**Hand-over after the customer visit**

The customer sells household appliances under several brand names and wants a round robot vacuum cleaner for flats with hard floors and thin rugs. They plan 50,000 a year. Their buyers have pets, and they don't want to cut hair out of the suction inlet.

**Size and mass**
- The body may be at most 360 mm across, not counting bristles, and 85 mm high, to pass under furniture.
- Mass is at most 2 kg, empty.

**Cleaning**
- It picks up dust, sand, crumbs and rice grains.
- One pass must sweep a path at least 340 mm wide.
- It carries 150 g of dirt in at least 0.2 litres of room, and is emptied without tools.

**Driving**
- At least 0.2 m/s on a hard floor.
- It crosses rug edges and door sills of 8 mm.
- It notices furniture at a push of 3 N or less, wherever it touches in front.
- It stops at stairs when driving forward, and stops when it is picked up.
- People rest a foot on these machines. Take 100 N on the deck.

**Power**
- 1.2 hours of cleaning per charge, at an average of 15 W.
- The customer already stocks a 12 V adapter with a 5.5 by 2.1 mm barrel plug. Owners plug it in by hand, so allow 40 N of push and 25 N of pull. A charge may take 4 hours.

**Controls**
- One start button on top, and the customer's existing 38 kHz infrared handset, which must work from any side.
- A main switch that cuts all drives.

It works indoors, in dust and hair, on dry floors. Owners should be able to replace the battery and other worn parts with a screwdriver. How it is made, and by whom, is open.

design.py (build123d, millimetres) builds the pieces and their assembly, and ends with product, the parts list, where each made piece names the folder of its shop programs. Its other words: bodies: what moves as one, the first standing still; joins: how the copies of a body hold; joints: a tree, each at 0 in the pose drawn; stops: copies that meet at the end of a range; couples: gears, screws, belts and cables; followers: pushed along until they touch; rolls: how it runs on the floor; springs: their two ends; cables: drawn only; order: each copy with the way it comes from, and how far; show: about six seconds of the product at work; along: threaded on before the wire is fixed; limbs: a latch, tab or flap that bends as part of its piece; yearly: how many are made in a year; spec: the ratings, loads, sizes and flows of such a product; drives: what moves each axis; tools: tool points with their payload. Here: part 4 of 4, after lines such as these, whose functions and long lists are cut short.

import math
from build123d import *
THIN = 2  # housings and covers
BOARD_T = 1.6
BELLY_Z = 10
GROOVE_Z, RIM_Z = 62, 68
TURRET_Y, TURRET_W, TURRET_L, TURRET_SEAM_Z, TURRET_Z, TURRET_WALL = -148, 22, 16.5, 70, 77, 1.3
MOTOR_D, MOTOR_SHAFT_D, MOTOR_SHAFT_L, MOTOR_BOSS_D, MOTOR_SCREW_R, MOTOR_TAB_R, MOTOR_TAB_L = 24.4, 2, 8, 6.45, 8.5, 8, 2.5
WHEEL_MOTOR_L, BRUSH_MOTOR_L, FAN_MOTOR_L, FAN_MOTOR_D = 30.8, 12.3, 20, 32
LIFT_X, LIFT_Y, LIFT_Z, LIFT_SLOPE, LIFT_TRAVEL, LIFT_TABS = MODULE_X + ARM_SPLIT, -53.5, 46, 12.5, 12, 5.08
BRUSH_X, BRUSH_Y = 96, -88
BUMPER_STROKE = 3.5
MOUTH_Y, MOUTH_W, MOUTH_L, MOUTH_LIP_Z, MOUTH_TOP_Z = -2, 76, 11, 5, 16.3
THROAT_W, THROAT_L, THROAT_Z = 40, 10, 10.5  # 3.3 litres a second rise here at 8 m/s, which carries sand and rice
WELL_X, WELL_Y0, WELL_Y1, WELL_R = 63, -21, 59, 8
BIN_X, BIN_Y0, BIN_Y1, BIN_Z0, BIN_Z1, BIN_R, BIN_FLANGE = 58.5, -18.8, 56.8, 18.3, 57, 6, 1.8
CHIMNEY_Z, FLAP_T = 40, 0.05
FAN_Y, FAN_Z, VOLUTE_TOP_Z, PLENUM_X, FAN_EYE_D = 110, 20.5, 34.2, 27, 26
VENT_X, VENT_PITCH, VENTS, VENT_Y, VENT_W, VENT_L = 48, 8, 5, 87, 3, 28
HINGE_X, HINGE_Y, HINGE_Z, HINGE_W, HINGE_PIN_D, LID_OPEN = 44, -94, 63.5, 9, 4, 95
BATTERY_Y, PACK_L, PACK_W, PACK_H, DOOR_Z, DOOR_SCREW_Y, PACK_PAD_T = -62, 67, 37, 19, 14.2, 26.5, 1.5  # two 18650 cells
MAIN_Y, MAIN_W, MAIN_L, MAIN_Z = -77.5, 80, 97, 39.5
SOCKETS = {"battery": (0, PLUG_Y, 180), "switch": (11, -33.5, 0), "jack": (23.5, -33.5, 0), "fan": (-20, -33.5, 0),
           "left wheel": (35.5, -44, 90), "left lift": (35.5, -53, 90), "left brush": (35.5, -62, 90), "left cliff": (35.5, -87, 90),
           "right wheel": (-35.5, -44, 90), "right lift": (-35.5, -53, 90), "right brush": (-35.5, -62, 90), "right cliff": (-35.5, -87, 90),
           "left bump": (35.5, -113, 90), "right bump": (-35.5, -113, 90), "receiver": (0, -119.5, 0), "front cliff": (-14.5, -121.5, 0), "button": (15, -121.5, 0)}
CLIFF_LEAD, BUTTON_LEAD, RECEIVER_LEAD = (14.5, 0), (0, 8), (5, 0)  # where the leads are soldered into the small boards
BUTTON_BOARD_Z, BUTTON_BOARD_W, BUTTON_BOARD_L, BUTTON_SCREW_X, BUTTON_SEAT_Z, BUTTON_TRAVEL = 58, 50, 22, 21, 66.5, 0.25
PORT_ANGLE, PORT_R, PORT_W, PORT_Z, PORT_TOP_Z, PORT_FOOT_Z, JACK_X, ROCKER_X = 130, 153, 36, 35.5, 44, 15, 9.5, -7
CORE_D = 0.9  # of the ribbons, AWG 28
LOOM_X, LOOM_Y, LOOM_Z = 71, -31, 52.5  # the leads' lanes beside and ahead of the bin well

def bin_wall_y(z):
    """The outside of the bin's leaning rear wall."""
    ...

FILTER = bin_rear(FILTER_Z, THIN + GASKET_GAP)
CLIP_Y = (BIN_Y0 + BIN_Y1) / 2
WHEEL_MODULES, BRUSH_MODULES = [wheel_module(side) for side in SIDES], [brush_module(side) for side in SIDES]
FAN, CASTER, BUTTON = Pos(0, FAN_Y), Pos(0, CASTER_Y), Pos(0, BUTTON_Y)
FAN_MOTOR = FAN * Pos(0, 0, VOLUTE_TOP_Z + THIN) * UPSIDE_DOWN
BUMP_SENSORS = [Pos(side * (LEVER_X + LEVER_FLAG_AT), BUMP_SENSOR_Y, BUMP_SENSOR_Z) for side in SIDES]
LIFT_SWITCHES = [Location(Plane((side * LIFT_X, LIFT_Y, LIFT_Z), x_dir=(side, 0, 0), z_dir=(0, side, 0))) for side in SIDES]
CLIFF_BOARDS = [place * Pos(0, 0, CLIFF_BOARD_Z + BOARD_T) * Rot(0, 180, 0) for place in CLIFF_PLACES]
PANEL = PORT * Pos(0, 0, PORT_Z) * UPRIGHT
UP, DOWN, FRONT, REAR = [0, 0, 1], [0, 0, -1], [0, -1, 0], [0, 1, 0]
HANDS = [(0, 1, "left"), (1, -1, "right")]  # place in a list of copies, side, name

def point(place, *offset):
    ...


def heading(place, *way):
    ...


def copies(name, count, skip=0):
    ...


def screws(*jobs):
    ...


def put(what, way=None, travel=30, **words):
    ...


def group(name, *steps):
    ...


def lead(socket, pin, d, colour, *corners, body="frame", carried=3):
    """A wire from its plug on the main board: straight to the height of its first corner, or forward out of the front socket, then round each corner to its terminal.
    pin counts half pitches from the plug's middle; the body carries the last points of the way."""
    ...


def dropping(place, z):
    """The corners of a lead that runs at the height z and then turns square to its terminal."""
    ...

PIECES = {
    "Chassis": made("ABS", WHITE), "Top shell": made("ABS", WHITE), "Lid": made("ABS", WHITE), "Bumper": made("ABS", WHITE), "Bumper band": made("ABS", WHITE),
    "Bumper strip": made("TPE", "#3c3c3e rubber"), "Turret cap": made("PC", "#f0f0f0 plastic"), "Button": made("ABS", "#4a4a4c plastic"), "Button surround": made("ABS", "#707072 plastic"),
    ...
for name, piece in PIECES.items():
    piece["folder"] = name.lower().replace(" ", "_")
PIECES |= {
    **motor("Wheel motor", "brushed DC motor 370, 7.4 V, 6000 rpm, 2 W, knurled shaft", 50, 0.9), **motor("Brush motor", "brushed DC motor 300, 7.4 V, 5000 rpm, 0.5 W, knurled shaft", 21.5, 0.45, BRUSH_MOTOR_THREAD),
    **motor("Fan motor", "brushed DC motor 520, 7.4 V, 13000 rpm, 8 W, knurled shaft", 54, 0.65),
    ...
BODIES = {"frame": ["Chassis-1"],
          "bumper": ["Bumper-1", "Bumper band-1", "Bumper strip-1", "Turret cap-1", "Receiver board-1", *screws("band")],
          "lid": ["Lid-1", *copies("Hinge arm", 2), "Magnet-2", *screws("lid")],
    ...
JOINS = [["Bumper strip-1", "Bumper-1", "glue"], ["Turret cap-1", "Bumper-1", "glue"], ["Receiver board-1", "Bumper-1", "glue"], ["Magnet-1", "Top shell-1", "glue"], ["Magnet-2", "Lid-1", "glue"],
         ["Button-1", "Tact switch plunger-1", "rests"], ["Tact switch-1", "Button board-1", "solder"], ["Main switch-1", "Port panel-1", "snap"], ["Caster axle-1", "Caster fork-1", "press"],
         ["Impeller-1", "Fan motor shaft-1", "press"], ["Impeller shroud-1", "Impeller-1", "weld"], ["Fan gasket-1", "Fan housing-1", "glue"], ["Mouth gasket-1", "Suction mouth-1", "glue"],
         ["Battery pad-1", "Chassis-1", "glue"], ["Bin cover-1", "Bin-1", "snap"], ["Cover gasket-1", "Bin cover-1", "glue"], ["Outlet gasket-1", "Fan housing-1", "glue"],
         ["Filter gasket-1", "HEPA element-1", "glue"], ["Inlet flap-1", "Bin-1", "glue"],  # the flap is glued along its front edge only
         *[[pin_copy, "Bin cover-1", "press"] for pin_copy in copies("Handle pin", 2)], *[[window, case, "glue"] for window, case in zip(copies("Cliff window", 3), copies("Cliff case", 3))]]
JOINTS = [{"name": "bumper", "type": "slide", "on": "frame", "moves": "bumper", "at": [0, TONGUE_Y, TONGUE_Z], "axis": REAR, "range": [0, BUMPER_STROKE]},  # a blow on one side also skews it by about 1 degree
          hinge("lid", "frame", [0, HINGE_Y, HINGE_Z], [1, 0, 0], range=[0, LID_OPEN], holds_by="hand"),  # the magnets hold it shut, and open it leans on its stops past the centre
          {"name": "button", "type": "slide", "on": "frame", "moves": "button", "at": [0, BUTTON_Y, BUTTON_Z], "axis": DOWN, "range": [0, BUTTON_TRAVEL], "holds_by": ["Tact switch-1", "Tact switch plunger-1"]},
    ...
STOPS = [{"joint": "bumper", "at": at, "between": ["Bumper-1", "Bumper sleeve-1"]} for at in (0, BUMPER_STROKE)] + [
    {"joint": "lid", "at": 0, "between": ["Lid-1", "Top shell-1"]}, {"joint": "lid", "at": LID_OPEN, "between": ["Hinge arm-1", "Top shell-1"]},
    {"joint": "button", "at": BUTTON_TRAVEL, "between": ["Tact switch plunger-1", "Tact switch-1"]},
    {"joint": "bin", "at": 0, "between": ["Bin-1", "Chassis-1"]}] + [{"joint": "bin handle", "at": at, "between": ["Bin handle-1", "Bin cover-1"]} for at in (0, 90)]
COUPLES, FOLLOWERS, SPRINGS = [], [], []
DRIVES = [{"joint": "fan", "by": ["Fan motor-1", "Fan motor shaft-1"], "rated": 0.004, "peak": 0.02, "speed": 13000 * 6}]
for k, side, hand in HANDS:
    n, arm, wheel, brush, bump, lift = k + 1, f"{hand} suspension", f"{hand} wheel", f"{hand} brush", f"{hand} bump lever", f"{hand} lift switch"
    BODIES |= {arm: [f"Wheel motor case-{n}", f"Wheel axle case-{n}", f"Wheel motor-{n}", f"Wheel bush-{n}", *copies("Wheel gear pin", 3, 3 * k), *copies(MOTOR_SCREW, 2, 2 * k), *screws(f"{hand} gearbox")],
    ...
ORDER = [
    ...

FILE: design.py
    group("bin cover", put("Bin cover-1"), put("Cover gasket-1", DOWN), put("Bin handle-1", UP), put("Handle pin-1", [1, 0, 0]), put("Handle pin-2", [-1, 0, 0])),
    group("bin", put("Bin-1"), put("Inlet flap-1", UP), put("@filter", heading(FILTER, 0, 1, 0), 45), put("@bin cover", UP)),
    group("button", put("Button board-1"), put(["Tact switch-1", "Tact switch plunger-1"], UP), put("Button-1", UP), put("Button surround-1", UP)),
    group("lid", put("Lid-1"), put("Magnet-2", DOWN)),
    group("top", put("Top shell-1"), put("Magnet-1", UP), put(copies("Hinge arm", 2), DOWN, 50), put(copies("Hinge keeper", 2), DOWN, 50), put(screws("keepers"), DOWN, 50), put("@lid", UP),
          put(screws("lid"), DOWN, 50), put("@button", DOWN, 50), put(screws("button board"), DOWN, 50)),
    group("bumper", put("Bumper-1"), put("Receiver board-1", UP), put("Turret cap-1", UP), put("Bumper strip-1", FRONT, 60), put("Bumper band-1", DOWN, 50), put(screws("band"), DOWN, 50)),
    put("Chassis-1"), put("@caster", DOWN), put(copies("Bump sensor", 2), UP, 50), put(screws("bump sensors"), UP, 50), put(["@left lever", "@right lever"], UP, 50),
    put(copies("Washer", 3), UP, 40), put(screws("levers", "caster"), UP, 40),
    put(copies("Cliff case", 3), UP, 60), put(copies("Cliff window", 3), DOWN), put(copies("Cliff board", 3), UP, 50), put(screws("cliff sensors"), UP, 50),
    put(["@left brush gearbox", "@right brush gearbox"], UP, 60), put(copies("Medium screw", 6), UP, 50),
    put(["@left wheel module", "@right wheel module"], UP, 70), put(copies("Wheel spring", 2), UP), put(["@left wheel cover", "@right wheel cover"], UP, 40), put(screws("wheel covers"), UP, 45),
    put("Suction mouth-1", UP, 60), put("Scraper-1", DOWN), put("Scraper clamp-1", DOWN), put(copies("Medium screw", 3, 6), DOWN), put("Mouth gasket-1", UP, 50),
    put("@fan", UP, 50), put(screws("fan"), UP, 50), put("@port panel", UP, 50), put("Main board-1", UP), put(screws("main board"), UP),
    put("@bin", UP, 50),
    put("@top", UP, 50), put(screws("case"), DOWN, 60), put("@bumper", FRONT, 160), put(copies("Bumper sleeve", 2), DOWN, 60), put(copies("Long screw", 2), DOWN, 60),
    put("Battery pad-1", DOWN), put("Battery pack-1", DOWN), put("Battery door-1", DOWN), put(screws("door"), DOWN),
    put(["@left side brush", "@right side brush"], DOWN), put(screws("left brush", "right brush"), DOWN),
]

# Each lead is drawn taut from socket to terminal, without its plug, its slack and the hot melt that relieves its soldered end
CABLES = []
for pin, colour in ((-2, "red"), (0, "white"), (2, "black")):
    z, turret = LOOM_Z + pin / 2, (RECEIVER_LEAD[0] + pin / 2, TURRET_Y - 2)
    CABLES += [lead("battery", pin, 1.4, colour, (-1.25 * pin, BATTERY_Y + PACK_W / 2 - 0.2, DOOR_Z + PACK_H / 2)),
               lead("front cliff", pin, CORE_D, "grey", *dropping(CLIFF_BOARDS[0] * Pos(CLIFF_LEAD[0], -pin), z)),
               lead("button", pin, CORE_D, "grey", *dropping(BUTTON * Pos(pin, BUTTON_LEAD[1], BUTTON_BOARD_Z - BOARD_T), LOOM_Z)),
               lead("receiver", pin, CORE_D, "grey", (*turret, MAIN_Z + BOARD_T + 2.4), (*turret, GROOVE_Z + 1.5), *dropping(Pos(RECEIVER_LEAD[0], TURRET_Y - pin, TURRET_SEAM_Z), RIM_Z - 0.5), body="bumper", carried=7)]
    for k, side, hand in HANDS:
        ahead = HINGE_Y - 4.5
        CABLES += [lead(f"{hand} bump", pin, CORE_D, "grey", *dropping(BUMP_SENSORS[k] * Pos(-4.5 * side, pin, 10.5), z)),
                   lead(f"{hand} cliff", pin, CORE_D, "grey", (side * (HINGE_X - 7), ahead, z), (side * BRUSH_X, ahead, z), *dropping(CLIFF_BOARDS[k + 1] * Pos(CLIFF_LEAD[0], -pin), z))]
for pin, colour in ((-1, "red"), (1, "black")):
    lane, rear, fan_tab = LOOM_X - pin, WELL_Y1 + 5 + pin, point(FAN_MOTOR, pin * MOTOR_TAB_R, 0, -FAN_MOTOR_L - 1.5)
    CABLES.append(lead("fan", pin, 1.4, colour, (-lane, LOOM_Y + pin, LOOM_Z + 2), (-lane, rear, LOOM_Z + 2), (fan_tab[0], FAN_Y - 12, fan_tab[2]), (fan_tab[0], FAN_Y - 1, fan_tab[2])))
    for socket, x, depth, z in (("switch", ROCKER_X + 2.5 - 2.5 * pin, -16.3, LOOM_Z + 4), ("jack", JACK_X - 1.5 * pin, -13, LOOM_Z + 2)):
        CABLES.append(lead(socket, pin, 1.4, colour, (lane, LOOM_Y + pin, z), (lane, rear, z), point(PANEL, x, 0, -32), point(PANEL, x, 0, depth)))
    for k, side, hand in HANDS:
        wheel_tab, outside = point(WHEEL_MODULES[k], pin * MOTOR_TAB_R, 0, 0.2 - WHEEL_MOTOR_L - MOTOR_TAB_L), side * (MAIN_W / 2 + 4)
        CABLES += [lead(f"{hand} wheel", pin, 1.2, colour, (outside, SOCKETS[f"{hand} wheel"][1] + 2 * pin, LOOM_Z), (outside, *wheel_tab[1:]), wheel_tab, body=f"{hand} suspension")]
        # The right brush motor takes its wires the other way round, red crossing over black, so that both brushes sweep toward the mouth
        brush_tab = BRUSH_MODULES[k] * Pos(side * pin * MOTOR_TAB_R, 0, 0.2 - BRUSH_MOTOR_L - MOTOR_TAB_L)
        CABLES.append(lead(f"{hand} brush", pin, 1.1, colour, *dropping(brush_tab, LOOM_Z if side > 0 else LOOM_Z - pin)))
        # The switch's outer tabs are its common and its normally closed one, whichever way round it stands: a hanging wheel or a broken wire opens the loop
        CABLES.append(lead(f"{hand} lift", pin, CORE_D, "grey", *dropping(LIFT_SWITCHES[k] * Pos(pin * LIFT_TABS, -4.8), LOOM_Z + 2.5 + pin / 2)))

product = {
    "name": "Round robot vacuum cleaner",
    "yearly": 50000,
    "pieces": PIECES, "bodies": BODIES, "joins": JOINS, "joints": JOINTS, "stops": STOPS, "couples": COUPLES, "followers": FOLLOWERS, "springs": SPRINGS, "drives": DRIVES, "order": ORDER,
    "limbs": [{"name": "inlet flap", "of": "Inlet flap-1", "box": [[-THROAT_W, MOUTH_Y - THROAT_L / 2, -1], [THROAT_W, MOUTH_Y + THROAT_L, 1]], "at": [0, MOUTH_Y - THROAT_L / 2, CHIMNEY_Z + FLAP_T], "axis": [1, 0, 0], "range": [0, 50]}],
    # Rails: the pack gives 7.4 V, 2 A in use and 2.8 A with wheels and brushes stalled, through a 3 A fuse and the main switch, which stops every drive.
    #   A linear regulator makes 3.3 V, 0.12 A while the infrared lamps flash, for the controller and sensors. In standby the lamps are dark, and the robot takes 1 mA.
    #   The jack brings 12 V, 0.8 A through a fuse and a diode to the charger, which gives the pack 1 A up to 8.4 V and fills it in 3.7 hours, with the main switch on or off.
    # Wheel motors: one bridge each of a DRV8848, limited by its shunts to 0.5 A, which gives 0.26 N m and spares the teeth; a red and a black wire each, AWG 26.
    # Fan motor, 1.1 A running: a low-side MOSFET with diode and shunt, which starts it on a ramp within 2 A; a locked fan's 4.9 A is switched off, or trips its own 1.5 A fuse. Two wires, AWG 24.
    # Brush motors, 0.1 A running and 0.3 A at a stall: a low-side MOSFET with diode and shunt each, and a tangled brush is switched off; two wires each, AWG 26.
    #   Red goes to the plus terminal of the left motor and to the minus terminal of the right: from above, the left brush turns clockwise and the right anticlockwise.
    # Cliff boards, bump sensors, lift switches, button board and receiver: inputs of the controller; a grey ribbon each, of three cores, or two for a lift switch.
    # Pack: red, black and the thermistor's white. Switch and jack: two wires each. All end in keyed JST plugs, of another series or count of ways wherever the pin-out differs. There are no brakes or encoders.
    "cables": CABLES,
    "tools": [{"on": "Bin-1", "at": [0, CLIP_Y, BIN_Z0 + THIN], "payload_kg": 0.15}],  # a full load of dirt
    "rolls": {"along": FRONT, "wheels": [["left wheel", "Tyre-1"], ["right wheel", "Tyre-2"], ["caster roller", "Caster roller-1"]]},
    "show": [{"move": {"button": BUTTON_TRAVEL}, "seconds": 0.2}, {"move": {"button": 0, "inlet flap": 50, "fan": 720}, "seconds": 0.3},
             {"move": {"roll": 400, "left brush": 1080, "right brush": 1080, "fan": 7200}, "seconds": 2, "steady": True},
             {"move": {"bumper": BUMPER_STROKE}, "seconds": 0.2},
             {"move": {"bumper": 0, "roll": 280, "left brush": 1440, "right brush": 1440, "fan": 10080}, "seconds": 0.8},
             {"move": {"lid": LID_OPEN, "inlet flap": 0}, "seconds": 1}, {"move": {"bin handle": 90}, "seconds": 0.5}, {"move": {"bin": 60}, "seconds": 1}],
    "spec": {"grams": 1700, "volts": 7.4, "watts": 15, "run_hours": 1.2,
             "flows": [{"of": "air", "bar": 0.01, "in": [0, MOUTH_Y, BELLY_Z], "out": [0, CLIP_Y, CHIMNEY_Z], "open": {"inlet flap": 50}, "bore": 6},
                       {"of": "air", "bar": 0.01, "in": [0, round(bin_wall_y(CHIMNEY_Z) - 1, 1), CHIMNEY_Z], "out": [-VENT_X, VENT_Y, BELLY_Z + 1], "bore": 2}]},
}
